**Product:** a movable, guarded robot cell with its own six-axis arm, for loading and unloading machine tools.

**Who and why**
- Job shops run small batches and want one robot to serve several machines. Fixed fences and floor-mounted robots cannot follow the work.

**Arm**
- Payload 12 kg, reach 1850 mm from the base axis to the wrist centre.
- Wrist centre gets at least 1.1 m past the cell's open side, 1 m above the floor.
- Tool face to ISO 9409-1-40-4-M6.

**Cell**
- One side docks to the machine, with a clear opening of at least 1.4 x 1.7 m.
- Within 2.1 x 2.1 m and 2.8 m high, over everything that sticks out, with the cell shut.
- Under 1,200 kg.
- Moved by fork truck from any side (forks to 120 x 50 mm, at 600 mm centres), then pushed into place by hand. It may be fixed to the floor on site.
- Guards at least 2 m high that operators can see through. One person can exchange any wall section, so none weighs over 15 kg.
- Main way in at least 650 mm wide, and a second way in for service from behind.

**Safety and surroundings**
- ISO 10218-2 and ISO 13850. An emergency stop or an opened guard removes drive power and vents the air.
- Indoor workshop with coolant mist and swarf.

**Supplies**
- 400 V three-phase, 25 A. Air at 6 bar, G1/2.

**Business**
- 40 cells a year.
- Build cost 55,000 euros. Tooling for the whole product under 60,000 euros.
- We have sheet-metal, welding, machining, gear-cutting, grinding, printing, paint and electronics shops. Regular suppliers cast, forge, mould, extrude, stamp and spin, and we buy in standard drives and controls.

# The design

## What the reach and payload demand

The hard case is the arm stretched level with 12 kg centred 100 mm beyond its flange. The links are 150 mm forward to the shoulder, 900 mm to the elbow, then 115 mm across and 795 mm along to the wrist. That gives 150 + 900 + √(115² + 795²) = 1853 mm.

I estimate the moving masses, drives included, at 44 kg for the lower arm, 43 kg for the arm housing, 17 kg for the forearm and 3 kg for the wrist. At full stretch the shoulder then holds 9.81 x (44 x 0.45 + 43 x 0.9 + 17 x 1.4 + 3 x 1.75 + 12 x 1.89) = about 1080 N m.

## Main choices

| Choice | Taken | Alternative, and why it loses |
|---|---|---|
| Place of the arm | 340 mm forward of the middle | In the middle, the wrist gets only 914 mm past the open side at 1 m height |
| Walls | Sections 510 and 905 mm high | A full-height section weighs about 22 kg |
| Posts | Folded sheet, open inward | A closed tube gives no access to press nuts in from behind, or to lay cables |
| Axis 1 drive | Motor beside a hollow reducer | A motor on the axis leaves no way up the middle for six cables |
| Wrist motors | At the elbow, two of them driving nested shafts | The motor flange is 66 mm square, about 90 mm over its corners; the forearm's bore narrows to 78 mm at the waist |
| Castings | Sand cast | Dies for ten castings at 40 a year would use up the tooling budget |

## A base for forks, wheels and a 464 mm bolt circle

Four ribs each way, 6.35 mm thick, cross in half-lap slots. Those at 200 and 400 mm from the middle wall the fork tunnels. The pockets are 150 x 78 mm at 600 mm centres on all four sides.

The arm stands on a 31.75 mm plate between the middle ribs, held by three M16 screws. The bolt triangle reaches 232 mm one way and 116 mm the other, so I set the arm 60 mm off centre to keep it on the 394 mm wide plate. The shoulder's peak torque alone puts 3060 / 0.348 = 8.8 kN on one screw.

Four levelling castors carry 500 kg each. Weight alone does not hold the cell against twist. With friction of 0.2 the feet resist 10.6 kN x 0.2 x 1.12 m = 2.4 kN m, and axis 1 peaks at 2.75 kN m. Four stowed brackets therefore anchor it on site.

## Walls that swap

A bay is 770 mm wide and 1925 mm high, which is 510 + 905 + 510. The two heights fill a bay in any order, but the nuts in the posts fix that order when a cell is built. Each section is a folded pan. Except at the air recess, a second pan behind it holds a 5 mm polycarbonate pane, and the same four M6 screws hold both to the posts.

The left door leads to the arm and the rear door serves the back. The controller and cabinet fill the rear bay of the right wall, with one section 364 mm high between them. A steel hood parts the controller from the arm.

## Torque, axis by axis

| Axis | Need | Drive, rated / peak |
|---|---|---|
| 1 | about 170 kg m² to turn: 2750 / 170 = 16 rad/s² | 11 N m x 147, limited by the reducer to 1100 / 2750 N m |
| 2 | 1080 N m | 11 N m x 141, limited to 1225 / 3060 N m |
| 3 | 9.81 x (17 x 0.5 + 3 x 0.85 + 12 x 0.99) = about 225 N m | 4.2 N m x 121, limited to 400 / 1030 N m |
| 4 | 118 N x 0.185 m = 22 N m, load 100 mm beyond the flange | 1 N m x 68 less losses: 55 / 140 N m |
| 5 | 22 N m | 1 N m x 76.5, limited by its gears to 45 / 100 N m |
| 6 | 118 N x 0.085 m = 10 N m, load 85 mm off axis | 1 N m x 53.6, limited by its gears to 20 / 45 N m |

Axis 2 has 145 N m in hand, or about 16 kg at the elbow. That is why every casting from the elbow on is aluminium. Foot, turret and lower arm are ductile iron, which is more than twice as stiff for the same section.

Reducers 1 to 3 bring their own main bearings. The forearm turns on two 7014 bearings, the wrist on a 6910 in each cheek, and the flange on a crossed roller bearing backed by a 6303.

## Stopping a full turn

Axis 1 turns ±180°, and a fixed stop would take its own width out of that. A pin under the turret instead pushes a dog that slides ±33 mm on the foot, so the arm stops about 2° past either end. Axes 2 and 3 run onto polyurethane buffers 2° past their ranges.

## Materials and processes at 40 a year

| Pieces | Material | Process, and what it asks |
|---|---|---|
| Base, posts, rails | S235, 3.04 to 31.75 mm | Laser or flame cut, folded, welded; foot pads faced after welding |
| Wall sections, recess, hood | DC01, 1.9 mm | Laser cut, folded; relieved corners |
| Panes; tapes | Polycarbonate; foam | Routed; laser cut |
| Foot, turret, lower arm | Ductile iron | Sand cast, milled; draft, 3 mm stock on machined faces |
| Arm housing, gear case, forearm, wrist housing, covers | A356 | The same |
| Motor plate, tilt housing, wrist covers, motor ends | 6061-T6 | Milled from plate or block |
| Motor housings | 6063-T6 | Extruded, sawn, bored |
| Spur gears, cross shafts | 16MnCr5 | Turned, hobbed, case hardened, seats ground |
| Other shafts, spindle, tool flange | 42CrMo4 | Turned, milled, ground |

The cost aim keeps the cell in laser-cut sheet, which needs no tools of its own. Reducers, gearheads, bevel gears, bearings, brakes, controller, locks and air units are bought.

## Cables and air

Six cables run from the connector box into a free loop inside the foot, so that over a metre of cable shares the twist of axis 1. They rise through a 50.8 mm bore. Two go on through the lower arm to the elbow. No cable passes axis 4.

The mains enter through a lockable isolator on the rear middle post. The air units stand in a recess low in the right wall. Their safety valve exhausts on any emergency stop or unlocked door.

## Assembly and service

1. Weld the base, face its pads, coat it and add the castors.
2. Erect posts and rails, then fit recess, walls, controller and cabinet.
3. Build the arm on the bench from foot to wrist, and crane it in through the open roof onto two locating sleeves.
4. Hang the doors, set the axes to their zero marks, enter the controller's safety zones, and test.

Motors 2 to 6 slide into clamp hubs, so they come off their gears without a puller, once the drive is out and its clamp screw can be reached.

## Check against the brief

- **Reach 1850 mm:** met, 1853 mm.
- **Payload 12 kg:** rated torques cover it on estimated masses; to be tested.
- **1.1 m past the open side:** met, 1254 mm.
- **Tool face:** met, four M6 on a 40 mm circle, with 50 mm rim, 25 mm recess and 6 mm dowel hole.
- **Opening:** met, 1630 x 1925 mm against 1.4 x 1.7 m.
- **Size:** met, 1908 x 1883 x 2496 mm over handles, isolator and light, within 2.1 x 2.1 x 2.8 m.
- **Mass:** not yet shown to be under 1,200 kg. The 1080 kg is an estimate, with a round 800 kg for the cell; the drawn pieces have to be summed before release, and the cell weighed.
- **Fork truck from any side; pushed by hand:** pockets met, 150 x 78 mm for forks of 120 x 50 mm; pushing effort to be tested.
- **Guards 2 m, see-through:** height met, 2200 mm; view missed in two places. The doors and most wall sections are glazed, but the air recess and most of the controller's bay are opaque. Clear walls there would push the controller, cabinet and air units somewhere else, and the model has no other place for them. Before release the buyer has to say whether the view through the other sections is enough; if it is not, that place has to be worked out. The skirt's lower edge rises to 110 mm at the castors.
- **Wall section 15 kg:** met, about 12 kg for the tallest.
- **Ways in:** main way met, 718 mm past the open left door against 650 mm. The rear door is the weak one: up to 707 mm above the deck, the controller's hood leaves 343 mm, and the stop button on it 304 mm. That is no proven way in for service, so before release this door has to change places with the wall sections beside it, clear of the hood.
- **Stops, locks and venting:** provided in two channels; to be tested to both standards.
- **Mist and swarf:** seals, O-rings and gaskets are fitted; to be tested.
- **Supplies:** met. The 6 kVA controller draws 8.7 A and the 24 V supply at most 4 A, of 25 A; the air inlet is G1/2, and its shut-off valve and regulator take 10 bar.
- **Build cost and tooling:** not costed; both sums are due before release, against 55,000 and 60,000 euros. Sheet without press tools, sand patterns and bought reducers serve them.

Trade-offs, the second still open:
- Spur flanks stay as hobbed, so the wrist has play. On axis 5 the meshes add up to 0.12/54 + 0.07/(31.5 x 1.5) + 0.11/(51 x 2.25) = 0.0047 rad, or 0.4 mm at the flange. Grinding the flanks would reduce it.
- A crash at speed bends the axis 1 stop pin, which is then renewed. Whether the bent pin still stops the arm must be worked out before release: at full stretch and 175°/s it has to take 0.5 x 170 x 3.05² = 790 J from the arm's own mass, and more from the spinning motor and gears of axis 1.

One hazard I do not accept: the arm can reach past every wall, and a controller without safety-rated limits could not be trusted to hold it back. So the controller is ordered with such limits on axes, space and speed. Its zones are set back from the walls by the stopping distance with 12 kg at full stretch and the highest speed allowed, which costs working room and pace. That distance is still to be measured, and no cell is released before it is.

design.py (build123d, millimetres) builds the pieces and their assembly, and ends with product, the parts list, where each made piece names the folder of its shop programs. Its other words: bodies: what moves as one, the first standing still; joins: how the copies of a body hold; joints: a tree, each at 0 in the pose drawn; stops: copies that meet at the end of a range; couples: gears, screws, belts and cables; cables: drawn only; order: each copy with the way it comes from, and how far; show: about six seconds of the product at work; yearly: how many are made in a year; spec: the ratings, loads, sizes and flows of such a product; drives: what moves each axis; tools: tool points with their payload; tolerances: datums, sizes and fits that matter, by piece. Part 1 of 6:

FILE: design.py
"""Mobile modular robot cell with a six-axis arm of 1850 mm reach and 12 kg payload."""
import math
from bisect import bisect
from collections import namedtuple
from functools import cache
from itertools import accumulate

from build123d import *


# ---------------------------------------------------------------- cell
HALF = 900  # half the footprint
DECK_Z, FRAME_TOP = 190, 2200
THIN, SHEET, SKIRT_T, PLATE, PAD_T, SEAT_T = 1.9, 3.04, 4.76, 6.35, 12.7, 31.75  # stock gauges
UNDER_DECK = DECK_Z - PLATE
CORNER_R = 19  # outer radius of the four upright corners
SKIRT_LOW, SKIRT_HIGH, SKIRT_FLAT = 24, 110, 560  # lower edge in the middle and over the castors; half length of the low part
POCKET_X, POCKET_W, POCKET_H, POCKET_Z = 300, 150, 78, 101  # fork pockets
RIB_PLACES, RIB_LOW = (-400, -200, 200, 400), 30
SEAT_W, SEAT_L = RIB_PLACES[2] - RIB_PLACES[1] - PLATE, 560  # plate under the arm
FOOT_Z, FOOT_PAD_D, FOOT_PAD_STOCK = DECK_Z + 1, 54, 9.53  # three pads on it stand through the deck
CASTOR_AT, CASTOR_HOLES, CASTOR_WHEEL, CASTOR_TRAIL = 790, 86, 100, 55
CASTOR_H, CASTOR_PAD = UNDER_DECK - PAD_T, 175
ANCHOR_X, ANCHOR_W, ANCHOR_Z, ANCHOR_PITCH, ANCHOR_SLOT, ANCHOR_RAISED = 445, 80, 75, 40, 20, 10  # on the rear and left skirts
POST, POST_RETURN, POST_RIB_Z = 85, 45, 640
MID_POST, MID_POST_DEPTH, MID_RIB_Z = 90, 60, (470, 1450)
RAIL, RAIL_RIB_X = 85, 400
RAIL_Z = FRAME_TOP - RAIL
BAY = HALF - POST - MID_POST / 2
BAY_X = (BAY + MID_POST) / 2
FIXING_Y, CABLE_Y = 25, 58  # screw line and cable way, behind a wall's outer face
SHORT, TALL, LOW = 510, 905, 364  # pitches of the wall modules
MODULE_DEPTH, MODULE_SEAM, BORDER_X, BORDER_Z, WINDOW_R, MODULE_SCREW_Z = 40, 2, 58, 55, 20, 100
PANE_T, PANE_LAP, TAPE_T, DOOR_PANE_LAP, PANE_STUD_L = 5, 18, 2, 30, 20
MODULE_W = BAY - 1  # slides into its bay; the screws draw its flanges out to the posts
DOOR_W, DOOR_H, DOOR_DEPTH, DOOR_Z, DOOR_SWING = 762, 1915, 48, 195, 120
DOOR_WINDOW_W, DOOR_WINDOWS = 530, ((150, 857), (1085, 1677))  # heights above the door's lower edge
DOOR_OPENING_W, DOOR_BAND, DOOR_ARCH_Z, DOOR_ARCH = 700, (887, 1039), (80, 1869), 50
SIGN_W, SIGN_H, SIGN_Z = 390, 165, 1783
PULL_X, PULL_W, PULL_H, PULL_Z = 218, 210, 64, 965
HINGE_X, HINGE_Y, HINGE_Z = BAY / 2 - 2, -9, (400, 950, 1900)
LOCK_X, LOCK_Z, ACTUATOR_X = -BAY / 2 - 22, 1350, -DOOR_W / 2 + 19
LATCH_Z, LEVER_Y = 45, 62  # the lock's spindle above its middle, and the escape lever inside the post
ISOLATOR_AT, ISOLATOR, INNER_STOP_Z = (0, 1000), (60, 120, 55), 672  # on the rear middle post, below its stop; the stop on the bay's back
HANDLE_PITCH, HANDLE_Z, HANDLE_IN = 120, 1192, 45
LEAF_T, HANDLE_FOOT, LOCK_FOOT = 6, 8, 28  # under the heads of their screws
STRAP_Z, STRAP_DOOR_X, STRAP_POST_X = 525, 315, BAY / 2 + 28  # studs of a door's earth strap
CABLE_WAY, POST_WAY, POST_WAY_Y = 56, 26, 38  # holes in cabinet and hood, and up the middle posts
BUTTON_HOLE, STOP_DEEP, STOP_Z, BUTTON_Z = 22.3, 47, 1498, (1427, 1356, 1285)  # 22 mm control devices to IEC 60947-5-1
LIGHT_D, LIGHT_TIER, LIGHT_Z = 48, 40, 130
RECESS_W, RECESS_DEPTH, RECESS_H = MODULE_W - 2 * THIN, 135, 488
HOOD_DEPTH, HOOD_FRONT, HOOD_H, HOOD_W = 510, 48, 707, 764
CONTROLLER_W, CONTROLLER_D, CONTROLLER_H, CONTROLLER_FRONT, PLINTH_H = 670, 430, 540, 40, 110
CONTROLLER_HINGES = (355, 515)  # of its door, above the deck
CABINET_W, CABINET_D, CABINET_H, CABINET_Z, CABINET_FRONT = 600, 260, 880, 1220, 5
BRACKET_Z, SPACER_Y, SPACER_Z = (1355, 1970), 125, (1272, 2042)

# ---------------------------------------------------------------- arm: x forward, y to its left, z up
ARM_AT = (60, -340)
SHOULDER_X, SHOULDER_Z, LOWER_ARM, ELBOW_OFFSET, FOREARM, FLANGE_X = 150, 445, 900, 115, 795, 85
POSE = (0, -27, 46.5, 0, 70.5, 0)  # axes 1 to 6 from their zero marks
RANGES = ((-180, 180), (-95, 155), (-180, 75), (-400, 400), (-120, 120), (-400, 400))
STOCK = 3  # left on cast faces that are machined
FOOT_BOLT_PCD, FOOT_LUG_Z, FOOT_TOP, FOOT_INNER, FOOT_BACK, SLEEVE_D = 464, 32, 116, 92, -302, 25
BOX_W, BOX_H, BOX_D, BOX_Z, BOX_WALL, BOX_SCREWS = 316, 176, 52, 96, 5, (284, 144)
CABLE_TUBE_D, CABLE_TUBE_BORE = 60, 50.8
DRUM_D, DRUM_LOW, DRUM_CEILING, DRUM_TOP = 300, 160, 277, 294
MOTOR_1_ANGLE, MOTOR_1_Z = 202, 296
STOP_PIN_X, STOP_PIN_Z, STOP_PIN_D, STOP_PIN_SEAT, STOP_PIN_L = 166, 208, 30, 60, 129
NECK_Z, STOP_BOSS_HALF = 231, 40  # the underside of the turret's neck
STOP_PAD_Z, DOG_X, DOG, DOG_BASE, DOG_TRAVEL = 124, -163, (18, 24, 42), (26, 70, 8), 33  # the sliding stop of axis 1
STOP_PLATE, STOP_SCREWS = (38, 184), (20, 164)
# End stops of axes 2 and 3. Each buffer stands so many degrees aside from the arm's middle, on a face at that y; at peak torque it bears 10 to 12 MPa
Buffer = namedtuple("Buffer", "radius aside face pin length seat sleeve lug lug_radius lug_root lug_top")
BUFFERS = {2: Buffer(143, -25, -120, 25, 80, 38, 55, (46, 32), 143, 0, -118), 3: Buffer(104, 28, -142, 20, 60, 27, 46, (34, 28), 103, -100, -140)}
OVERRUN, LUG_DRAFT = 2, 1.5  # degrees past the range at which they meet their lugs
LUG_PAD_D, LUG_PAD_T = 64, 14  # inside the arm housing, behind the lug that stands on its thin side wall
MARK_D, MARK_DEPTH = 4, 2  # zero marks
SHOULDER_R, SHOULDER_RECESS, SHOULDER_LEFT = 140, 232, 20
OIL_PLUGS = ((-82, 215, 134), (-13, 203, 147))  # x, z and the y of the spot face; the lower one drains axis 1
OIL_LEVEL_Y, OIL_FILL_AT = -156, (-20, 112, 287)  # plugs at the middle of the teeth, and over them to fill and vent
ARM_FACE, HUB_INNER, HUB_FACE, OUTPUT_Y = -120, -144, -225, -124  # y of the lower arm's faces and of both reducer outputs
ARM_MID, ARM_WALL, ARM_WINDOWS, ARM_WINDOW, ARM_WINDOW_Y = -172, 7, (452, 616), (56, 80), -126
HOUSING_X, HOUSING_LEFT, HOUSING_WALL, SIDE_SCREWS = 100, 116, 7, 132
TRUNK_SOCKETS, DAMPER_AT = {36: (-42, -25), 20: (-4, -25)}, (40, -70)  # y, z on the housing's front
ELBOW_CLAMP_AT, ELBOW_CLAMP, ELBOW_SCREWS = (186, -23, -47), (24, 84, 36), 70  # holds the harness before its plugs
FOOT_CLAMP_X, FOOT_CLAMP, FOOT_CLAMP_SCREWS, COLLAR_Z, COLLAR, COLLAR_PCD = -132, (20, 84, 82), 68, 292.4, (76, 16), 92  # harness clamps
REAR_SCREWS = ((-88, 20), (88, 20), (-86, 150), (86, 150), (0, -56))  # y, z
CASE_SCREWS = ((-68, -73), (68, -73), (-89, 45), (89, 45), (0, 101))  # y, z from axis 4
CASE_DOWELS, DOWEL_D, DOWEL_L = ((-90, 70), (90, 70)), 10, 32  # y, z from axis 4
DOWEL_POSITION = 0.025  # both dowels pass through the motor plate into housing and gear case, so their holes are held this close
CASE_SEAT_X, CASE_FRONT, FOREARM_REAR, WRIST_X = 182, 250, 262, 640
PLATE_FRONT = HOUSING_X + PAD_T
WRIST_SCREWS, WRIST_PILOT, NOSE_L, CROSS_X = 88, 74, 14, -90  # square of the wrist's screws; cross shafts behind the wrist centre
CHEEK_IN, CHEEK_FLOOR, CHEEK_OUT, CHEEK_R, CROSS_R = 39, 56, 61, 70, 53
TILT_HALF, TILT_FRONT, TILT_PILOT, BEVEL_ROOM = 37, 59, 3, 34
GEAR_ROOM, GASKET_W, GASKET_T = (57, 39), 3, 1  # radii round wheel and pinion in a cheek; its gasket

# Gearing
# A mesh's backlash comes half off each gear. It takes the quench's growth of 0.1 % and the play of the fits that set the centres.
Stage = namedtuple("Stage", "module pinion wheel backlash")
STAGE_1, REAR_STAGE, CHEEK_STAGE = Stage(2, 27, 108, 0.2), Stage(1.5, 20, 68, 0.11), Stage(1.5, 48, 72, 0.12)
Bevels = namedtuple("Bevels", "module pinion wheel face")
BEVELS, MITRES = {5: Bevels(1.75, 24, 36, 9.5), 6: Bevels(1.75, 16, 24, 8.4)}, Bevels(2, 22, 22, 10)
BEVEL_BACKLASH = 0.07  # set by shims
STUB_FROM, STUB_TO, HEXAGON_TO = 17, 30, 29.8  # seat of a bevel wheel or mitre gear, from the apex
Hexagon = namedtuple("Hexagon", "flats corners")
CROSS_HEXAGON, MITRE_HEXAGON = Hexagon(17, 19.4), Hexagon(13, 14.8)  # ground, and pressed into the gears; each passes the bearing behind it
IDLER_SEAT, IDLER_SHANK = 15, 12.5
PINION_SEAT = {4: (14, 22), 5: (12, 0), 6: (12, 0)}  # bore of each gearhead's pinion, and the length of its hub
WHEEL_1_Z, WHEEL_1_FACE, INPUT_1_Z = 248, 22, 228
WRIST_MOTOR_ANGLE, GEARHEAD_RATIO = {4: 124, 5: 54, 6: -22}, {4: 20, 5: 10, 6: 7}
WRIST_MOTOR_TURN = {4: (90, 0), 5: (90, 35), 6: (180, 0)}  # of the motor on its gearhead, and of its sockets
WHEEL_X, WHEEL_FACE = {4: 153, 5: 135, 6: 117}, 12  # rear faces of the three wheels in the gear case
SPINDLE_BEARING_X, SHIM_T, CHEEK_GEAR_Y, CHEEK_GEAR_FACE = (174, 222), 0.5, 58, 10
# Shafts 5 and 6 are located at the wrist, beside their bevel pinions; their rear bearings float
SHAFT_5_X, SHAFT_6_X = (133, FOREARM + CROSS_X - 33), (HOUSING_X + 4, FOREARM + CROSS_X - 18)
NOSE_CLIP_X, BUSH_L, END_PLAY, THRUST_T, FLOAT, WHEEL_HUB = WRIST_X + NOSE_L - 4, 25, 0.05, 1, 1, 4
BUSH_X = (SHAFT_5_X[1] - 2 * BUSH_L, SHAFT_5_X[1] - BUSH_L)  # two bushes end to end in shaft 5 keep the overhung pinion of shaft 6 square
SHAFT_5_KEYS, SHAFT_6_KEYS = ((WHEEL_X[5] + 8, 14), (SHAFT_5_X[1] - 11, 18)), ((WHEEL_X[6] + 4, 14), (SHAFT_6_X[1] - 8.5, 10))  # middle and length
GEARHEAD_L, GEARHEAD_PCD, GEARHEAD_PILOT = 46, 52, 40
NEEDLE, NEEDLE_X, STEADIED = (10, 14, 12), 169, (4, 5)  # the long gearhead shafts end in needle bearings HK1012
NEEDLE_SEAT = NEEDLE[1] - 0.03  # R6: a drawn cup is held by its interference alone

# Servo motors, from the mounting face backward. Insides
Motor = namedtuple("Motor", "name width pcd screw pilot tie tie_at flange housing shield cover stator stack winding brake brake_l brake_screw brake_pcd "
                            "shaft out hub rotor front rear resolver resolver_l resolver_bore socket torque holding")
LARGE = Motor("Large", 125, 145, 8, 95, 5, (56, 24), 24, 178, 30, 48, 100, 90, 12, 92, 38, 5, 80, 24, 50, 30, 32, "6205", "6204", 52, 14, 12, 20, 11, 16)
MEDIUM = Motor("Medium", 100, 115, 6, 70, 4, (44, 20), 20, 126, 26, 22, 80, 55, 10, 72, 32, 4, 62, 19, 40, 25, 28, "6204", "6203", 44, 10, 12, 16, 4.2, 6)
SMALL = Motor("Small", 66, 74, 4, 40, 3, (28.5, 12), 14, 88, 20, 16, 50, 36, 7, 44, 22, 3, 37, 11, 23, 15, 17, "6001", "6000", 30, 9, 8, 16, 1, 1.4)
SPIGOT, WAVE_ROOM, SLIP = 3, 2, 0.015  # the rear bearing floats against a wave washer
WAVE_WASHERS = {LARGE: (4, 3, 0.5), MEDIUM: (4, 3, 0.4), SMALL: (3, 2.5, 0.3)}  # waves, width and thickness
MOTOR_SOCKETS = {MEDIUM: ((0, -22), (21, 0), 90), SMALL: ((0, -12), (0, 14), 0)}  # power, resolver, and the way that their plugs point
ANGLED = {20: (20, 26, 62), 16: (17, 21, 50), 12: (13, 15, 38)}  # by its thread: height, diameter and length of an angled socket's plug
STRAIGHT = {36: 60, 32: 55, 20: 40}  # the same: length of a straight one

# Cycloidal reducers with their own main bearings, from the input face to the output face.
Reducer = namedtuple("Reducer", "length body flange flange_z flange_t pcd screws screw output out_pcd out_screws out_screw ratio torque motor")
REDUCER_1 = Reducer(76, 236, 280, 28, 18, 256, 16, 10, 200, 160, 8, 12, 36.75, 1100, None)
REDUCER_2 = Reducer(100, 186, 221, 48, 20, 204, 12, 10, 160, 124, 9, 12, 141, 1225, LARGE)
REDUCER_3 = Reducer(80, 133, 159, 40, 14, 146, 12, 6, 112, 84, 6, 10, 121, 412, MEDIUM)
HOLLOW = 70  # bore of reducer 1

# Boards in the connector box
BOARD_T, BOARD_POST, BOARD_EDGE = 1.6, 9, 5
BRAKE_BOARD, BRAKE_BOARD_AT, BRAKE_BUTTON_PITCH, BRAKE_BUTTON_Y = (120, 56), (-66, 38), 16, 10
MEASURE_BOARD, MEASURE_BOARD_AT = (110, 84), (66, 22)
BRAKE_PLUGS, MEASURE_PLUGS, PLUG_H = ((-34, -20), (30, -20)), ((-47, 0), (-47, 20)), 7  # on the boards
RESOLVER_PLUGS = ((-22, 34), (-1, 34), (29, 34))  # motor 1, motor 2, and motors 3 to 6
BRAKE_BUTTON_H, PLUG_BLOCK, PLUG_BLOCK_H = 13, (86, 40), 16
POWER_SOCKET_AT, SIGNAL_SOCKET_AT, BATTERY_AT, PLUG_BLOCK_AT, FOOT_EARTH_AT = (-100, -40), (-44, -40), (8, -54), (88, -52), (-142, 0)

# Standard parts
PITCH = {3: 0.5, 4: 0.7, 5: 0.8, 6: 1, 8: 1.25, 10: 1.5, 12: 1.75, 16: 2}
CLEAR = {3: 3.4, 4: 4.5, 5: 5.5, 6: 6.6, 8: 9, 10: 11, 12: 13.5, 16: 17.5}
HEAD = {3: 5.5, 4: 7, 5: 8.5, 6: 10, 8: 13, 10: 16, 12: 18, 16: 24}  # ISO 4762
HEX_KEY = {3: 2.5, 4: 3, 5: 4, 6: 5, 8: 6, 10: 8, 12: 10, 16: 14}
KEYS = {10: (3, 3, 1.8, 1.4), 12: (4, 4, 2.5, 1.8), 17: (5, 5, 3, 2.3), 22: (6, 6, 3.5, 2.8), 30: (8, 7, 4, 3.3)}  # DIN 6885: width, height, shaft and hub depth
BEARINGS = {"6205": (25, 52, 15), "6204": (20, 47, 14), "6203": (17, 40, 12), "6001": (12, 28, 8), "6000": (10, 26, 8), "6805": (25, 37, 7),
            "6005": (25, 47, 12), "7014": (70, 110, 20), "6910": (50, 72, 12), "3204": (20, 47, 20.6), "3002": (15, 32, 13), "6900": (10, 22, 6), "6303": (17, 47, 14)}
FIT, WIDE_FIT = 0.04, 0.1  # play of a spigot to 100 across, and over it
PRESS, HEAVY_PRESS, K5, N7 = 0.024, 0.05, 0.01, 0.02  # interference of a keyed hub, of a plain pin or journal, and of a bearing's inner and outer ring
ALLOY_PRESS = 0.09  # of the steel trunnion in its aluminium housing, which grows away from it when the wrist is warm
CLINCH_HOLE, STUD_L, LUG_T, LUG_REACH = 8.7, 14, 1.7, 18  # self-clinching nut and stud M6; ring terminal 6 mm2
GLANDS = {2: (2.7, 1.5), 3: (4, 2.3)}  # width and depth of an O-ring's groove, by its cord
RING_LEAD = 1.4  # lead-in of a bore that an O-ring slides into
MOTOR_RINGS, FOOT_RING, DRUM_RING, WRIST_RING = {LARGE: (100, 2), MEDIUM: (74, 2)}, (120, 3), (231, 3), (80, 2)  # O-rings, bore and cord
Circlip = namedtuple("Circlip", "thickness groove slot width lug hole")
CIRCLIPS = {47: Circlip(1.75, 49.5, 1.85, 4.4, 6.4, 2.5), 32: Circlip(1.2, 33.7, 1.3, 3.2, 5.4, 2.5)}  # DIN 472, by the bore

X, Y, Z = Vector(1, 0, 0), Vector(0, 1, 0), Vector(0, 0, 1)
ON_FLOOR = (Align.CENTER, Align.CENTER, Align.MIN)


# ================================================================ drawing aids
def spot(x=0, y=0, z=0, way=Z):
    """A place whose z axis points along way."""
    return Plane((x, y, z), x_dir=Y if abs(way.X) > 0.5 else X, z_dir=way).location


def polar(radius, angle):
    return radius * math.cos(math.radians(angle)), radius * math.sin(math.radians(angle))


def circle_of(place, pcd, count, start=0):
    return [place * Pos(*polar(pcd / 2, start + 360 * k / count)) for k in range(count)]


def corners_of(place, width, height):
    return [place * Pos(u * width / 2, v * height / 2) for u, v in ((1, 1), (-1, 1), (-1, -1), (1, -1))]


def outline(*corners, plane=Plane.XY):
    """A sketch through the corners (u, v) or (u, v, radius)."""
    points, ends = [Vector(*c[:2]) for c in corners], []
    for k, (corner, point) in enumerate(zip(corners, points)):
        radius = corner[2] if len(corner) > 2 else 0
        back, on = (points[k - 1] - point).normalized(), (points[(k + 1) % len(points)] - point).normalized()
        half = math.radians(back.get_angle(on)) / 2
        run = radius / math.tan(half)
        ends.append((point + back * run, point + (back + on).normalized() * (radius / math.sin(half) - radius) if radius else None, point + on * run))
    edges = []
    for (start, middle, end), following in zip(ends, ends[1:] + ends[:1]):
        edges += [Edge.make_three_point_arc(start, middle, end)] if middle else []
        edges += [Edge.make_line(end, following[0])] if (end - following[0]).length > 1e-6 else []
    face = Face(Wire(edges))
    return plane * (face if face.normal_at().Z > 0 else -face)


def oblong(u0, u1, v0, v1, radius=0, plane=Plane.XY):
    return outline((u0, v0, radius), (u1, v0, radius), (u1, v1, radius), (u0, v1, radius), plane=plane)


def centred(width, height, radius=0, plane=Plane.XY):
    return oblong(-width / 2, width / 2, -height / 2, height / 2, radius, plane)


def level(z):
    return Plane.XY.offset(z)


def across(y):
    """The plane of x and z at that y; it faces -y."""
    return Plane.XZ.offset(-y)


def station(x):
    """The plane of y and z at that x."""
    return Plane.YZ.offset(x)


def half_section(*corners, edge=0.5):
    """Half a turned section from its corners (diameter, z); square outside corners get a lead-in."""
    points, out = [Vector(d / 2, z) for d, z in corners], []
    turn = sum(a.cross(b).Z for a, b in zip(points, points[1:] + points[:1]))
    for k, point in enumerate(points):
        back, on = points[k - 1] - point, points[(k + 1) % len(points)] - point
        square = abs(back.dot(on)) < 1e-6 and on.cross(back).Z * turn > 0
        if edge and square and point.X > 0 and min(back.length, on.length) >= 2.4 * edge:
            out += [point + back.normalized() * edge, point + on.normalized() * edge]
        else:
            out.append(point)
    return outline(*[(p.X, p.Y) for p in out], plane=Plane.XZ)


def ring(bore, outside, z0, z1, edge=0.5):
    return half_section((bore, z0), (outside, z0), (outside, z1), (bore, z1), edge=edge)


def strip(thickness, *corners, plane=Plane.XY):
    """The section of a folded sheet from the corners (u, v[, outer radius]) of its right-hand face."""
    points, right, left = [Vector(*c[:2]) for c in corners], [], []
    normals = [Z.cross((b - a).normalized()) * thickness for a, b in zip(points, points[1:])]
    for k, point in enumerate(points):
        near = normals[max(k - 1, 0):k + 1]
        outer = (corners[k][2] if len(corners[k]) > 2 else 2 * thickness) if len(near) == 2 else 0
        radii = (0, 0) if not outer else (outer, outer - thickness) if near[0].cross(near[1]).Z > 0 else (outer - thickness, outer)
        right.append((point.X, point.Y, radii[0]))
        left.append((*tuple(sum(near, point))[:2], radii[1]))
    return outline(*right, *left[::-1], plane=plane)


def block(x0, x1, y0, y1, z0, z1, mode=Mode.ADD):
    with Locations((x0, y0, z0)):
        Box(x1 - x0, y1 - y0, z1 - z0, align=Align.MIN, mode=mode)


def pegs(places, d, height, mode=Mode.ADD):
    with Locations(*places):
        Cylinder(d / 2, height, align=ON_FLOOR, mode=mode)


def holes(places, d, depth, above=0):
    """Holes that go down the z axis of each place, and so far up it."""
    pegs([place * Pos(0, 0, -depth) for place in places], d, depth + above, Mode.SUBTRACT)


def seat(place, d, depth, above=0, lead=0.5):
    """A bore with a lead-in at its mouth."""
    mouth = [(d + 2 * lead, above)] if above else []
    cutter = Solid.revolve(half_section((0, -depth), (d, -depth), (d, -lead), (d + 2 * lead, 0), *mouth, (0, above), edge=0), 360, Axis.Z)
    with Locations(place):
        add(cutter, mode=Mode.SUBTRACT)


def gland(place, bore, cord):
    """The groove for an O-ring in a face."""
    (width, depth), middle = GLANDS[cord], bore + cord
    cutter = Solid.revolve(ring(middle - width, middle + width, -depth, 0, 0), 360, Axis.Z)
    with Locations(place):
        add(cutter, mode=Mode.SUBTRACT)


def zero_mark(place):
    """A drilled dot. The two of an axis stand in line at its zero."""
    point = MARK_D / 2 / math.tan(math.radians(59))
    cutter = Solid.revolve(half_section((0, -MARK_DEPTH - point), (MARK_D, -MARK_DEPTH), (MARK_D, 3), (0, 3), edge=0), 360, Axis.Z)
    with Locations(place):
        add(cutter, mode=Mode.SUBTRACT)


def plug_seats(places, depth):
    """Spot faces and M12 x 1.5 threads for screw plugs."""
    holes(places, 22, 0, 20)
    holes(places, 12, depth)


def journal_d(bearing):
    return BEARINGS[bearing][0] + K5


def seat_d(bearing):
    return BEARINGS[bearing][1] - N7


def floating_d(bearing):
    return BEARINGS[bearing][1] + SLIP


def bosses(places, d, height, draft=2, mode=Mode.ADD):
    with Locations(*places):
        Cone(d / 2, d / 2 - height * math.tan(math.radians(draft)), height, align=ON_FLOOR, mode=mode)


def drafted(sketch, up, down, draft=1.5):
    """A cast shape that narrows both ways from the parting on which the sketch lies."""
    extrude(sketch, up, taper=draft)
    extrude(-sketch, down, taper=draft)


def cast_face(at, way, half):
    """Leaves stock on a face that looks that way, with 1 degree of draft both ways from the parting at y = 0."""
    ridge, plane = STOCK + half * math.tan(math.radians(1)), Plane(at, x_dir=Y, z_dir=Y.cross(way))
    extrude(outline((-half - 1, STOCK), (0, ridge), (half + 1, STOCK), (half + 1, 20), (-half - 1, 20), plane=plane), 400, both=True, mode=Mode.SUBTRACT)


def key_for(shaft):
    return KEYS[min(d for d in KEYS if d >= shaft)]


def keyseat(shaft, z, length, like=None):
    """A closed keyseat on the +x side of a shaft along z."""
    width, _, depth, _ = key_for(like or shaft)
    extrude(centred(width, length, width / 2, Plane((shaft / 2 - depth, 0, z), x_dir=Y, z_dir=X)), depth + 1, mode=Mode.SUBTRACT)


def keyway(bore, z0, z1, like=None):
    width, _, _, depth = key_for(like or bore)
    block(0, bore / 2 + depth, -width / 2, width / 2, z0, z1, Mode.SUBTRACT)


def hexagon(flats, z):
    """With a corner on +x."""
    return outline(*[(*polar(flats / math.sqrt(3), angle), 0.4) for angle in range(0, 360, 60)], plane=level(z))


def cut_hexagon(size):
    """Six flats on the stub that carries a bevel wheel or mitre gear."""
    around = Face(Wire.make_circle(size.corners, level(STUB_FROM)), [hexagon(size.flats, STUB_FROM).outer_wire()])
    extrude(around, HEXAGON_TO - STUB_FROM, dir=Z, mode=Mode.SUBTRACT)


def teeth(stage, count, z):
    """An involute spur outline of 20 degrees, with a tooth on +x."""
    module, pitch = stage.module, stage.module * count / 2
    base, tip, root = pitch * math.cos(math.radians(20)), pitch + module, pitch - 1.25 * module
    involute = lambda r: math.tan(a := math.acos(min(base / r, 1))) - a
    half = lambda r: math.degrees((math.pi * module - stage.backlash) / (4 * pitch) + involute(pitch) - involute(r))
    start, edges = max(base, root), []
    for k in range(count):
        angle = 360 * k / count
        rise, fall = ([Vector(*polar(r, angle + side * half(r)), z) for r in (root, start, (2 * start + tip) / 3, tip)] for side in (-1, 1))
        edges += [Edge.make_line(*rise[:2])] if start > root else []
        edges += [Edge.make_three_point_arc(*rise[1:]), Edge.make_line(rise[3], fall[3]), Edge.make_three_point_arc(*fall[:0:-1])]
        edges += [Edge.make_line(fall[1], fall[0])] if start > root else []
        edges.append(Edge.make_line(fall[0], Vector(*polar(root, angle + 360 / count - half(root)), z)))
    return Face(Wire(edges))


def cut_teeth(stage, count, z0, z1):
    """Cuts the gaps into a blank that stands at the tip diameter between z0 and z1."""
    gaps = Face(Wire.make_circle(stage.module * (count / 2 + 3), level(z0)), [teeth(stage, count, z0).outer_wire()])
    extrude(gaps, z1 - z0, dir=Z, mode=Mode.SUBTRACT)


def tip_d(module, count):
    return module * (count + 2) - 0.02


def centres(stage):
    return stage.module * (stage.pinion + stage.wheel) / 2


def meshing(direction, count, other):
    """The turn of a gear with other teeth that lies in that direction from an unturned one with count teeth."""
    return (direction + 180 + (direction * count + 180) / other) % (360 / other)


def section(x, y0, y1, z0, z1, fullness, mid, slope):
    """A cast section across x: fullness 2 is an ellipse, 6 nearly square; both halves lean in from mid by slope."""
    y, half, edges = (y0 + y1) / 2, (y1 - y0) / 2, []
    for high in (z1 - mid, z0 - mid):
        lean = min(slope * abs(high), 0.6 * half)
        turns = [k * math.pi / 400 for k in range(401)]
        rise = [abs(math.sin(t)) ** (2 / fullness) if 0 < k < 400 else 0 for k, t in enumerate(turns)]
        fine = [Vector(x, y + (half - lean * r) * math.copysign(abs(math.cos(t)) ** (2 / fullness), math.cos(t)), mid + high * r) for t, r in zip(turns, rise)]
        run = [0, *accumulate((b - a).length for a, b in zip(fine, fine[1:]))]
        spots = [(bisect(run, s := run[-1] * k / 12) - 1, s) for k in range(1, 12)]
        points = [fine[0], *(fine[i] + (fine[i + 1] - fine[i]) * ((s - run[i]) / (run[i + 1] - run[i])) for i, s in spots), fine[-1]]
        ways = [Vector(0, -lean, way * high).normalized() * (run[-1] / 12) for way in (1, -1)]
        edges.append(Edge.make_spline(points, ways, parameters=list(range(13)), scale=False))
    return Wire(edges)


def barrel(row, depth):
    """Rows that close the end of a link with a barrel about z."""
    x, y0, y1, z0, z1, fullness, mid = row
    y, out = (y0 + y1) / 2, []
    for f in (0.12, 0.2, 0.3, 0.4, 0.5, 0.6, 0.7, 0.8, 0.87, 0.93, 0.97, 0.99, 1):
        high = 1 - (1 - f) ** 4 * 1.3
        out.append((x + depth * (1 - math.sqrt(1 - f * f)), y + (y0 - y) * f, y + (y1 - y) * f, mid + (z0 - mid) * high, mid + (z1 - mid) * high, fullness, mid))
    return out


def even(rows, count):
    """Rows at even steps on curves that pass through the given ones and never overshoot."""
    steps = [math.hypot(b[0] - a[0], max(abs(v - u) for u, v in zip(a[1:5], b[1:5]))) for a, b in zip(rows, rows[1:])]
    rates = [[(v - u) / h for u, v in zip(a, b)] for a, b, h in zip(rows, rows[1:], steps)]
    slopes = [rates[0], *([2 * p * q / (p + q) if p * q > 0 else 0 for p, q in zip(a, b)] for a, b in zip(rates, rates[1:])), rates[-1]]
    out = []
    for i in range(count):
        s, k = i * sum(steps) / (count - 1), 0
        while k < len(steps) - 1 and s > steps[k]:
            s, k = s - steps[k], k + 1
        t, h = s / steps[k], steps[k]
        out.append([(1 + 2 * t) * (1 - t) ** 2 * a + t * (1 - t) ** 2 * h * p + t * t * (3 - 2 * t) * b + t * t * (t - 1) * h * q
                    for a, b, p, q in zip(rows[k], rows[k + 1], slopes[k], slopes[k + 1])])
    return out


def flowing(rows, plane, count=12, wall=0, barrels=None, mid=0, draft=1.5):
    """A smooth cast body along x through rows (x, y0, y1, z0, z1, fullness); with a wall, the room inside it."""
    rows = [(x, y0 + wall, y1 - wall, z0 + wall, z1 - wall, fullness, mid) for x, y0, y1, z0, z1, fullness in rows]
    if barrels:
        first, last = (rows[0][0] + wall, *rows[0][1:]), (rows[-1][0] - wall, *rows[-1][1:])
        rows = barrel(first, barrels[0] - wall) + rows[1:-1] + barrel(last, wall - barrels[1])[::-1]
    rows = even(rows, count)
    near = [(rows[max(k - 1, 0)], rows[min(k + 1, count - 1)]) for k in range(count)]
    steep = [min(math.hypot(1, max(abs(b[1] - a[1]), abs(b[2] - a[2])) / (b[0] - a[0])), 4) for a, b in near]
    return Solid.make_loft([plane * section(*row, math.tan(math.radians(draft)) * s) for row, s in zip(rows, steep)])


# ================================================================ frames
FOOT = Pos(*ARM_AT, FOOT_Z) * Rot(0, 0, 180)
TURRET = FOOT * Rot(0, 0, POSE[0])
LOWER = TURRET * Pos(SHOULDER_X, 0, SHOULDER_Z) * Rot(0, POSE[1], 0)
UPPER = LOWER * Pos(0, 0, LOWER_ARM) * Rot(0, POSE[2], 0)
CASE = UPPER * Pos(0, 0, ELBOW_OFFSET)
FORE = CASE * Rot(POSE[3], 0, 0)
WRIST = FORE * Pos(FOREARM, 0, 0)
TILT = WRIST * Rot(0, POSE[4], 0)
TOOL = TILT * Rot(POSE[5], 0, 0)
CELL = Location()
FRONT, RIGHT, REAR, LEFT = range(4)


def wall(side, x=0, z=0):
    """A place on a wall's outer face: x runs along it, y into the cell."""
    return Rot(0, 0, 90 * side) * Pos(x, -HALF, z)


AIR_BAY, CONTROL_BAY = wall(RIGHT, -BAY_X), wall(RIGHT, BAY_X)
DOOR_HANDS = {"left door": 1, "rear door": -1}  # both hang on a corner post and lock on a middle post, where the escape lever lies free
DOOR_BAYS = {"left door": wall(LEFT, BAY_X), "rear door": wall(REAR, -BAY_X)}


def handed(hand, x, y, z):
    """The place of a door's fitting; for the other hand it is turned over."""
    return Pos(hand * x, y, z) * Rot(0, 90 - 90 * hand, 0)


# ================================================================ the cell's fixings: each place is the seat of a screw head
MODULES = [(AIR_BAY, DECK_Z, SHORT), (AIR_BAY, DECK_Z + SHORT, TALL), (AIR_BAY, RAIL_Z - SHORT, SHORT), (CONTROL_BAY, CABINET_Z - 10 - LOW, LOW),
           (wall(REAR, BAY_X), DECK_Z, SHORT), (wall(REAR, BAY_X), DECK_Z + SHORT, TALL), (wall(REAR, BAY_X), RAIL_Z - SHORT, SHORT),
           (wall(LEFT, -BAY_X), DECK_Z, SHORT), (wall(LEFT, -BAY_X), DECK_Z + SHORT, SHORT), (wall(LEFT, -BAY_X), RAIL_Z - TALL, TALL)]
POST_HOLES, MID_HOLES, RAIL_HOLES = ((-62, 24), (-24, 62)), ((-27, 32), (27, 32)), ((FIXING_Y, 25), (FIXING_Y, 60))
POST_HANDLES = [wall(side, end * (HALF - HANDLE_IN), HANDLE_Z) for side in (RIGHT, LEFT) for end in (-1, 1)]
RECESS_FEET = [spot(x, RECESS_DEPTH + 20, THIN) for x in (-280, 280)]
HOOD_FEET = [spot(end * (HOOD_W / 2 - 19), y, THIN) for end in (-1, 1) for y in (200, HOOD_DEPTH - 50)]
PLINTH_FEET = [spot(end * 285, y, SHEET) for end in (-1, 1) for y in (100, 420)]
PLINTH_TOP = [spot(x, y, PLINTH_H - SHEET, -Z) for x in (-180, 180) for y in (100, 420)]
DUCT_AT, DUCT_L = Pos(560, -110, DECK_Z), 300
DUCT_FEET = [spot(x, 0, THIN) for x in (-56, 56)]
DECK_EARTH, DUCT_WAY = spot(-290, HOOD_DEPTH - 20, DECK_Z), spot(-HOOD_W / 2, HALF - DUCT_AT.position.X, 50, -X)  # in the controller's bay
ANCHORS = [wall(side, end * ANCHOR_X) for side in (REAR, LEFT) for end in (-1, 1)]
AIR_UNITS = {"Air shut-off valve": -165, "Filter regulator": -97, "Soft-start valve": 1, "Valve manifold": 131}  # x on the recess wall
AIR_COUPLINGS, COUPLING_W, COUPLING_WEB = (-134, -60, 62), 8, 2
AIR_Y, AIR_Z, AIR_BORE, MANIFOLD_H = -46, 470, 15, 124  # all four lie on one flow axis
AIR_NECK, AIR_RIM, AIR_RIM_T = 24, 32, 1.5  # the rim on each joining port, which a coupling grips
AIR_WAY = spot(260, RECESS_DEPTH, 165, Y)


def corner_place(side, z=DECK_Z):
    return wall(side, HALF, z)


def module_holes(pitch):
    return [spot(end * (MODULE_W / 2 - 2 * THIN), FIXING_Y, z, -X * end) for end in (-1, 1) for z in (MODULE_SCREW_Z, pitch - MODULE_SCREW_Z)]


def rail_holes(end):
    return [spot(end * (HALF - POST - PLATE), y, z, -X * end) for y, z in RAIL_HOLES]


def handle_holes():
    return [spot(0, -HANDLE_FOOT, z * HANDLE_PITCH / 2, -Y) for z in (-1, 1)]


def hinge_holes(leaf):
    return [spot(leaf * 22, -LEAF_T - HINGE_Y, z, -Y) for z in (-18, 18)]


def lock_holes():
    return [spot(0, -LOCK_FOOT, z, -Y) for z in (-65, 65)]


def actuator_holes():
    return [spot(0, -HANDLE_FOOT, z, -Y) for z in (-45, 45)]


def isolator_holes():
    return [spot(0, -HANDLE_FOOT, z, -Y) for z in (-45, 45)]


def bracket_holes(end):
    return [spot(end * (BAY / 2 - SKIRT_T - THIN), FIXING_Y, z, -X * end) for z in BRACKET_Z]


def air_holes(name):
    return [spot(AIR_UNITS[name], RECESS_DEPTH, AIR_Z - DECK_Z + dz, Y) for dz in (-16, 16)]


def anchor_holes(y):
    return [spot(end * ANCHOR_PITCH / 2, y, ANCHOR_Z, -Y) for end in (-1, 1)]


def nuts_behind(grip, seats):
    """Where the clinch nuts sit, for screws that hold so thick a part on the sheet."""
    return [at * spot(z=-grip - SHEET, way=-Z) for at in seats]


def door_nuts(leaf, hand):
    """Nuts of the hinges, lock and handle in a door bay: leaf -1 is the door, 1 the posts."""
    hinges = nuts_behind(LEAF_T, [handed(hand, HINGE_X, HINGE_Y, z) * at for z in HINGE_Z for at in hinge_holes(leaf)])
    if leaf > 0:
        return hinges + nuts_behind(LOCK_FOOT, [handed(hand, LOCK_X, 0, LOCK_Z) * at for at in lock_holes()])
    return hinges + nuts_behind(HANDLE_FOOT, [handed(hand, ACTUATOR_X, 0, z) * at for z, places in ((LOCK_Z, actuator_holes()), (HANDLE_Z, handle_holes())) for at in places])


def strap_stud(x):
    """On the inner face of a door or post; its x axis points down."""
    return Plane((x, SHEET, STRAP_Z), x_dir=-Z, z_dir=Y).location


ISOLATOR_PLACE = wall(REAR, *ISOLATOR_AT)
POST_NUTS = (nuts_behind(2 * THIN + (BAY - MODULE_W) / 2, [bay * Pos(0, 0, z) * at for bay, z, pitch in MODULES for at in module_holes(pitch)])
             + nuts_behind(PLATE, [wall(side, 0, RAIL_Z) * at for side in range(4) for end in (-1, 1) for at in rail_holes(end)])
             + nuts_behind(HANDLE_FOOT, [place * at for place in POST_HANDLES for at in handle_holes()] + [ISOLATOR_PLACE * at for at in isolator_holes()])
             + nuts_behind(SKIRT_T + THIN, [CONTROL_BAY * at for end in (-1, 1) for at in bracket_holes(end)])
             + [DOOR_BAYS[name] * at for name, hand in DOOR_HANDS.items() for at in door_nuts(1, hand)])
RAIL_NUTS = [spot(x, y, SHEET) for x, y in MID_HOLES]
POST_STUDS = [DOOR_BAYS[name] * strap_stud(hand * STRAP_POST_X) for name, hand in DOOR_HANDS.items()]
LOCK_LEADS = [DOOR_BAYS[name] * handed(hand, LOCK_X, 0, LOCK_Z) * spot(z=z, way=-Y) for name, hand in DOOR_HANDS.items() for z in (0, LATCH_Z)]  # for its cable and its spindle
DECK_M8 = [corner_place(side) * spot(x, y, PLATE) for side in range(4) for x, y in POST_HOLES]
DECK_M6 = ([wall(side, 0, DECK_Z) * spot(x, y, PLATE) for side in (RIGHT, REAR, LEFT) for x, y in MID_HOLES]
           + [AIR_BAY * Pos(0, 0, DECK_Z) * at for at in RECESS_FEET] + [CONTROL_BAY * Pos(0, 0, DECK_Z) * at for at in HOOD_FEET + PLINTH_FEET]
           + [DUCT_AT * at for at in DUCT_FEET] + [CONTROL_BAY * DECK_EARTH])
FOOT_BOLTS = circle_of(spot(z=FOOT_LUG_Z), FOOT_BOLT_PCD, 3)


def on_post(home, places):
    """Those places that lie on the post which stands at home, as seen from there."""
    return [at for at in (home.inverse() * at for at in places) if math.hypot(at.position.X, at.position.Y) < 130]


def drill_post(home):
    for places, d in ((POST_NUTS, CLINCH_HOLE), (POST_STUDS, 6), (LOCK_LEADS, 9), ([ISOLATOR_PLACE * spot(way=-Y)], 22)):
        if near := on_post(home, places):
            holes(near, d, SHEET)


# ================================================================ base
def fork_pockets(y0, y1):
    for x in (-POCKET_X, POCKET_X):
        extrude(oblong(x - POCKET_W / 2, x + POCKET_W / 2, POCKET_Z - POCKET_H / 2, POCKET_Z + POCKET_H / 2, 5, across(y1)), y1 - y0, mode=Mode.SUBTRACT)


@cache
def make_skirt(anchored=False):
    """One side of the base; it folds round the next corner."""
    with BuildPart() as skirt:
        extrude(strip(SKIRT_T, (POST - HALF, 0), (HALF, 0, CORNER_R), (HALF, POST), plane=level(SKIRT_HIGH)), UNDER_DECK - SKIRT_HIGH)
        slope = [(SKIRT_FLAT, SKIRT_LOW, 10), (SKIRT_FLAT + 60, SKIRT_LOW + 42, 10), (SKIRT_FLAT + 80, SKIRT_HIGH)]
        extrude(outline(*slope, *[(-x, *rest) for x, *rest in slope[::-1]], plane=across(SKIRT_T)), SKIRT_T)
        fork_pockets(0, SKIRT_T)
        if anchored:
            holes([Pos(end * ANCHOR_X, 0) * at for end in (-1, 1) for at in anchor_holes(0)], CLEAR[10], SKIRT_T)
    return skirt.part


@cache
def make_anchor_bracket():
    """Stowed for rolling. On site it is turned foot outward, let down its slots and anchored with M16."""
    top = ANCHOR_Z + ANCHOR_SLOT + 20
    with BuildPart() as bracket:
        extrude(strip(PLATE, (-PLATE, top), (-PLATE, ANCHOR_RAISED, 16), (65, ANCHOR_RAISED), plane=station(-ANCHOR_W / 2)), ANCHOR_W)
        for at in anchor_holes(0):
            extrude(at * Pos(0, ANCHOR_SLOT / 2) * centred(CLEAR[10], ANCHOR_SLOT + CLEAR[10], CLEAR[10] / 2), PLATE, mode=Mode.SUBTRACT)
        holes([spot(0, 35, ANCHOR_RAISED + PLATE)], CLEAR[16], PLATE)
    return bracket.part


@cache
def make_anchor_pad():
    with BuildPart() as pad:  # welded behind the skirt
        extrude(centred(ANCHOR_W - 4, 40, 5), PAD_T)
        holes([spot(at.position.X, 0, PAD_T) for at in anchor_holes(0)], 10, PAD_T)
    return pad.part


@cache
def make_base_rib(lengthwise):
    """The ribs cross in half-lap slots and wall the fork tunnels."""
    end, lap = HALF - SKIRT_T, (RIB_LOW + UNDER_DECK) / 2
    with BuildPart() as rib:
        extrude(oblong(-end, end, RIB_LOW, UNDER_DECK, plane=across(PLATE / 2)), PLATE)
        fork_pockets(-PLATE, PLATE)
        for x in RIB_PLACES:
            block(x - PLATE / 2 - 0.1, x + PLATE / 2 + 0.1, -PLATE, PLATE, *((lap, DECK_Z) if lengthwise else (0, lap)), Mode.SUBTRACT)
        if lengthwise:
            block(RIB_PLACES[1], RIB_PLACES[2], -PLATE, PLATE, UNDER_DECK - SEAT_T, DECK_Z, Mode.SUBTRACT)
    return rib.part


@cache
def make_deck(half):
    """The front (-1) or rear (1) half of the deck: a whole one is wider than the laser's table"""
    with BuildPart() as deck:
        extrude(outline((-HALF, 0), (HALF, 0), (HALF, half * HALF, CORNER_R), (-HALF, half * HALF, CORNER_R), plane=level(UNDER_DECK)), PLATE)
        holes(DECK_M8, CLEAR[8], 20)
        holes(DECK_M6, 6, 20)
        holes([FOOT * at for at in FOOT_BOLTS], FOOT_PAD_D + 12, 50)
    return deck.part


def seat_bolts():
    return [Pos(0, -ARM_AT[1], -FOOT_Z - FOOT_LUG_Z + SEAT_T) * FOOT * at for at in FOOT_BOLTS]


@cache
def make_arm_seat():
    """Takes the arm's three M16 bolts and two locating sleeves."""
    bolts = seat_bolts()
    with BuildPart() as plate:
        extrude(centred(SEAT_W, SEAT_L, 16), SEAT_T)
        holes(bolts, 16, SEAT_T)
        with Locations(*bolts[1:]):  # reamed seats of the sleeves, with the drill's point
            add(Solid.revolve(half_section((0, -15.36), (SLEEVE_D - 0.5, -8), (SLEEVE_D, -8), (SLEEVE_D, 0), (0, 0), edge=0), 360, Axis.Z), mode=Mode.SUBTRACT)
    return plate.part


@cache
def make_foot_pad():
    """Welded on the arm seat."""
    with BuildPart() as pad:
        revolve(ring(SLEEVE_D + 1, FOOT_PAD_D, 0, FOOT_Z - UNDER_DECK, 0))
    return pad.part


@cache
def make_locating_sleeve():
    with BuildPart() as sleeve:
        revolve(ring(CLEAR[16], SLEEVE_D - FIT, 0, 24))
    return sleeve.part


@cache
def make_castor_pad():
    """Fills a corner of the base, and takes the screws of castor and post."""
    near, far, castor = SKIRT_T, CASTOR_PAD, HALF - CASTOR_AT
    with BuildPart() as pad:
        extrude(outline((-near, near, CORNER_R - SKIRT_T + 0.5), (-near, far, 4), (-far, far, 10), (-far, near, 4)), PAD_T)
        holes(corners_of(spot(-castor, castor, PAD_T), CASTOR_HOLES, CASTOR_HOLES), 10, PAD_T)
        holes([spot(x, y, PAD_T) for x, y in POST_HOLES], 8, PAD_T)
    return pad.part


@cache
def make_castor_plate():
    with BuildPart() as plate:
        extrude(centred(112, 112, 10, level(CASTOR_H - 8)), 8)
        revolve(half_section((0, CASTOR_H - 8), (0, CASTOR_H - 34), (50, CASTOR_H - 34), (50, CASTOR_H - 24), (36, CASTOR_H - 24), (36, CASTOR_H - 8), edge=0))
        holes(corners_of(spot(z=CASTOR_H), CASTOR_HOLES, CASTOR_HOLES), CLEAR[10], 8)
    return plate.part


@cache
def make_castor_fork():
    """The swivelling body. Its levelling pad screws down to lift the wheel, and is drawn wound up in one with it"""
    axle = CASTOR_WHEEL / 2
    with BuildPart() as fork:
        extrude(outline((-CASTOR_TRAIL - 30, axle - 30, 22), (-30, axle - 30, 10), (-15, 34, 10), (45, 34, 10), (45, CASTOR_H - 45), (-40, CASTOR_H - 45, 10),
                        (-CASTOR_TRAIL - 30, axle + 20, 30), plane=station(-32)), 64)
        pegs([spot(z=CASTOR_H - 50)], 84, 41.9)
        revolve(half_section((0, CASTOR_H), (0, CASTOR_H - 34.1), (50.1, CASTOR_H - 34.1), (50.1, CASTOR_H - 23.9), (36.1, CASTOR_H - 23.9), (36.1, CASTOR_H), edge=0), mode=Mode.SUBTRACT)
        holes([spot(21, -CASTOR_TRAIL, axle, X)], CASTOR_WHEEL + 8, 42)
        pegs([spot(-32, -CASTOR_TRAIL, axle, X)], 16, 64)
        pegs([spot(0, 24, 24)], 42, 10)
    return fork.part


@cache
def make_castor_wheel():
    with BuildPart() as wheel:
        revolve(ring(16.1, CASTOR_WHEEL, -20.9, 20.9, 0))
        fillet(wheel.edges().filter_by(GeomType.CIRCLE).sort_by(SortBy.RADIUS)[-2:], 6)
    return wheel.part


# ================================================================ frame
@cache
def make_corner_post(side):
    """Folded, and open toward the middle of the cell."""
    with BuildPart() as post:
        extrude(strip(SHEET, (-POST, POST_RETURN), (-POST, 0), (0, 0, CORNER_R), (0, POST), (-POST_RETURN, POST)), FRAME_TOP - DECK_Z)
        drill_post(corner_place(side))
    return post.part


@cache
def make_post_plate():
    """Foot, stiffener and cap of a corner post."""
    near, far = SHEET, POST - SHEET
    with BuildPart() as plate:
        extrude(outline((-near, near, CORNER_R - SHEET + 0.5), (-near, far, 4), (-POST_RETURN, far), (-far, POST_RETURN), (-far, near, 4)), PLATE)
        holes([spot(x, y, PLATE) for x, y in POST_HOLES], CLEAR[8], PLATE)
    return plate.part

@cache
def make_middle_post(side):
    half = MID_POST / 2
    with BuildPart() as post:
        extrude(strip(SHEET, (-half, MID_POST_DEPTH), (-half, 0), (half, 0), (half, MID_POST_DEPTH)), RAIL_Z - DECK_Z)
        drill_post(wall(side, 0, DECK_Z))
        holes([spot(0, 0, z - DECK_Z, -Y) for z in (STOP_Z, *(BUTTON_Z if side == RIGHT else ()))], BUTTON_HOLE, SHEET)
    return post.part


@cache
def make_middle_plate():
    """End plate and stiffener of a middle post."""
    half = MID_POST / 2 - SHEET
    with BuildPart() as plate:
        extrude(oblong(-half, half, SHEET, MID_POST_DEPTH, 4), PLATE)
        holes([spot(x, y, PLATE) for x, y in MID_HOLES], CLEAR[6], PLATE)
        holes([spot(0, POST_WAY_Y, PLATE)], POST_WAY, PLATE)  # cable way
    return plate.part


@cache
def make_top_rail():
    with BuildPart() as rail:
        extrude(strip(SHEET, (RAIL, RAIL), (0, RAIL), (0, 0), (RAIL, 0), plane=station(POST - HALF)), 2 * (HALF - POST))
        holes(RAIL_NUTS, CLINCH_HOLE, SHEET)
        holes([spot(0, POST_WAY_Y, SHEET)], POST_WAY, SHEET)  # cable way
        holes([spot(0, CABLE_Y, RAIL)], BUTTON_HOLE, SHEET)  # for the stack light
    return rail.part


@cache
def make_rail_plate():
    """End plate and stiffener of a top rail."""
    with BuildPart() as plate:
        extrude(oblong(SHEET, POST_RETURN, SHEET, RAIL - SHEET, 4), PLATE)
        holes([spot(y, z, PLATE) for y, z in RAIL_HOLES], CLEAR[6], PLATE)
    return plate.part


@cache
def make_post_bush():
    with BuildPart() as bush:  # keeps the mains cable off the edges of rail and post
        revolve(half_section((POST_WAY - 3, -12), (POST_WAY - 1, -12), (POST_WAY - 1, -SHEET), (POST_WAY, -SHEET), (POST_WAY, 0), (POST_WAY + 4, 0), (POST_WAY + 4, 2), (POST_WAY - 3, 2), edge=0))
    return bush.part


# ================================================================ walls and doors
def pan(width, z0, z1, depth, thickness, y=0):
    """A face at y with four flanges folded to +y, and relieved corners."""
    half, relief = width / 2, 2 * thickness + 1
    extrude(strip(thickness, (-half, depth), (-half, y), (half, y), (half, depth), plane=level(z0 + relief)), z1 - z0 - 2 * relief)
    extrude(strip(thickness, (depth, z1), (y, z1), (y, z0), (depth, z0), plane=station(relief - half)), width - 2 * relief)


def window(pitch, lap, y):
    return oblong(BORDER_X - BAY / 2 - lap, BAY / 2 - BORDER_X + lap, BORDER_Z - lap, pitch - BORDER_Z + lap, WINDOW_R + lap / 3, across(y))


@cache
def make_module(pitch):
    with BuildPart() as module:
        pan(MODULE_W, MODULE_SEAM / 2, pitch - MODULE_SEAM / 2, MODULE_DEPTH, THIN)
        extrude(window(pitch, 0, THIN), THIN, mode=Mode.SUBTRACT)
        holes(module_holes(pitch), CLEAR[6], 2 * THIN)
    return module.part


@cache
def make_glazing_frame(pitch):
    """Nests in the module behind its pane, and is held by the module's screws."""
    y, inset = THIN + TAPE_T + PANE_T, MODULE_SEAM / 2 + THIN + 1
    with BuildPart() as frame:
        pan(MODULE_W - 2 * THIN, inset, pitch - inset, MODULE_DEPTH, THIN, y)
        extrude(window(pitch, 0, y + THIN), THIN, mode=Mode.SUBTRACT)
        holes(module_holes(pitch), CLEAR[6], THIN)
    return frame.part


@cache
def make_module_tape(pitch):
    with BuildPart() as tape:
        extrude(window(pitch, PANE_LAP, THIN + TAPE_T), TAPE_T)
        extrude(window(pitch, 1, THIN + TAPE_T), TAPE_T, mode=Mode.SUBTRACT)
    return tape.part


@cache
def make_module_pane(pitch):
    with BuildPart() as pane:
        extrude(window(pitch, PANE_LAP, THIN + TAPE_T + PANE_T), PANE_T)
    return pane.part


def door_window(which, lap, y, wide=None):
    (z0, z1), half = DOOR_WINDOWS[which], DOOR_WINDOW_W / 2 + (wide or lap)
    return oblong(-half, half, z0 - lap, z1 + lap, WINDOW_R + lap / 3, across(y))


def pane_studs(which, y):
    z0, z1 = DOOR_WINDOWS[which]
    return [spot(end * (DOOR_WINDOW_W + DOOR_PANE_LAP) / 2, y, z, Y) for end in (-1, 1) for z in (z0 + 40, (z0 + z1) / 2, z1 - 40)]


def arch(half, z_flat, z_side, z_crown, radius, y):
    """An opening with one straight and one bowed edge."""
    with BuildSketch() as opening:
        with BuildLine():
            Polyline((-half, z_side), (-half, z_flat), (half, z_flat), (half, z_side))
            ThreePointArc((half, z_side), (0, z_crown), (-half, z_side))
        make_face()
        fillet(opening.vertices(), radius)
    face = opening.face()
    return across(y) * (face if face.normal_at().Z > 0 else -face)


@cache
def make_door_pan(hand):
    with BuildPart() as door:
        pan(DOOR_W, 0, DOOR_H, DOOR_DEPTH, SHEET)
        extrude(door_window(0, 0, SHEET), SHEET, mode=Mode.SUBTRACT)
        extrude(arch(DOOR_WINDOW_W / 2, *DOOR_WINDOWS[1], DOOR_WINDOWS[1][1] - 22, WINDOW_R, SHEET), SHEET, mode=Mode.SUBTRACT)
        holes([Pos(0, 0, -DOOR_Z) * at for at in door_nuts(-1, hand)], CLINCH_HOLE, SHEET)
        holes([Pos(0, 0, -DOOR_Z) * strap_stud(hand * STRAP_DOOR_X)] + pane_studs(0, SHEET) + pane_studs(1, SHEET), 6, SHEET)
    return door.part


@cache
def make_door_frame():
    """The door's inner skin, with two arched openings and a band between them."""
    y, (low, high) = DOOR_DEPTH + THIN, DOOR_ARCH_Z
    with BuildPart() as frame:
        extrude(oblong(-DOOR_W / 2, DOOR_W / 2, 0, DOOR_H, 6, across(y)), THIN)
        extrude(arch(DOOR_OPENING_W / 2, DOOR_BAND[0], low + DOOR_ARCH, low, 30, y), THIN, mode=Mode.SUBTRACT)
        extrude(arch(DOOR_OPENING_W / 2, DOOR_BAND[1], high - DOOR_ARCH, high, 30, y), THIN, mode=Mode.SUBTRACT)
        for x in (-PULL_X, PULL_X):
            extrude(oblong(x - PULL_W / 2, x + PULL_W / 2, PULL_Z - PULL_H / 2, PULL_Z + PULL_H / 2, 6, across(y)), THIN, mode=Mode.SUBTRACT)
    return frame.part


@cache
def make_door_tape(which):
    with BuildPart() as tape:
        extrude(door_window(which, PANE_LAP, SHEET + TAPE_T, DOOR_PANE_LAP), TAPE_T)
        extrude(door_window(which, 1, SHEET + TAPE_T), TAPE_T, mode=Mode.SUBTRACT)
        holes(pane_studs(which, SHEET + TAPE_T), 9, TAPE_T)
    return tape.part


@cache
def make_door_pane(which):
    with BuildPart() as pane:
        extrude(door_window(which, PANE_LAP, SHEET + TAPE_T + PANE_T, DOOR_PANE_LAP), PANE_T)
        holes(pane_studs(which, SHEET + TAPE_T + PANE_T), 9, PANE_T)
    return pane.part
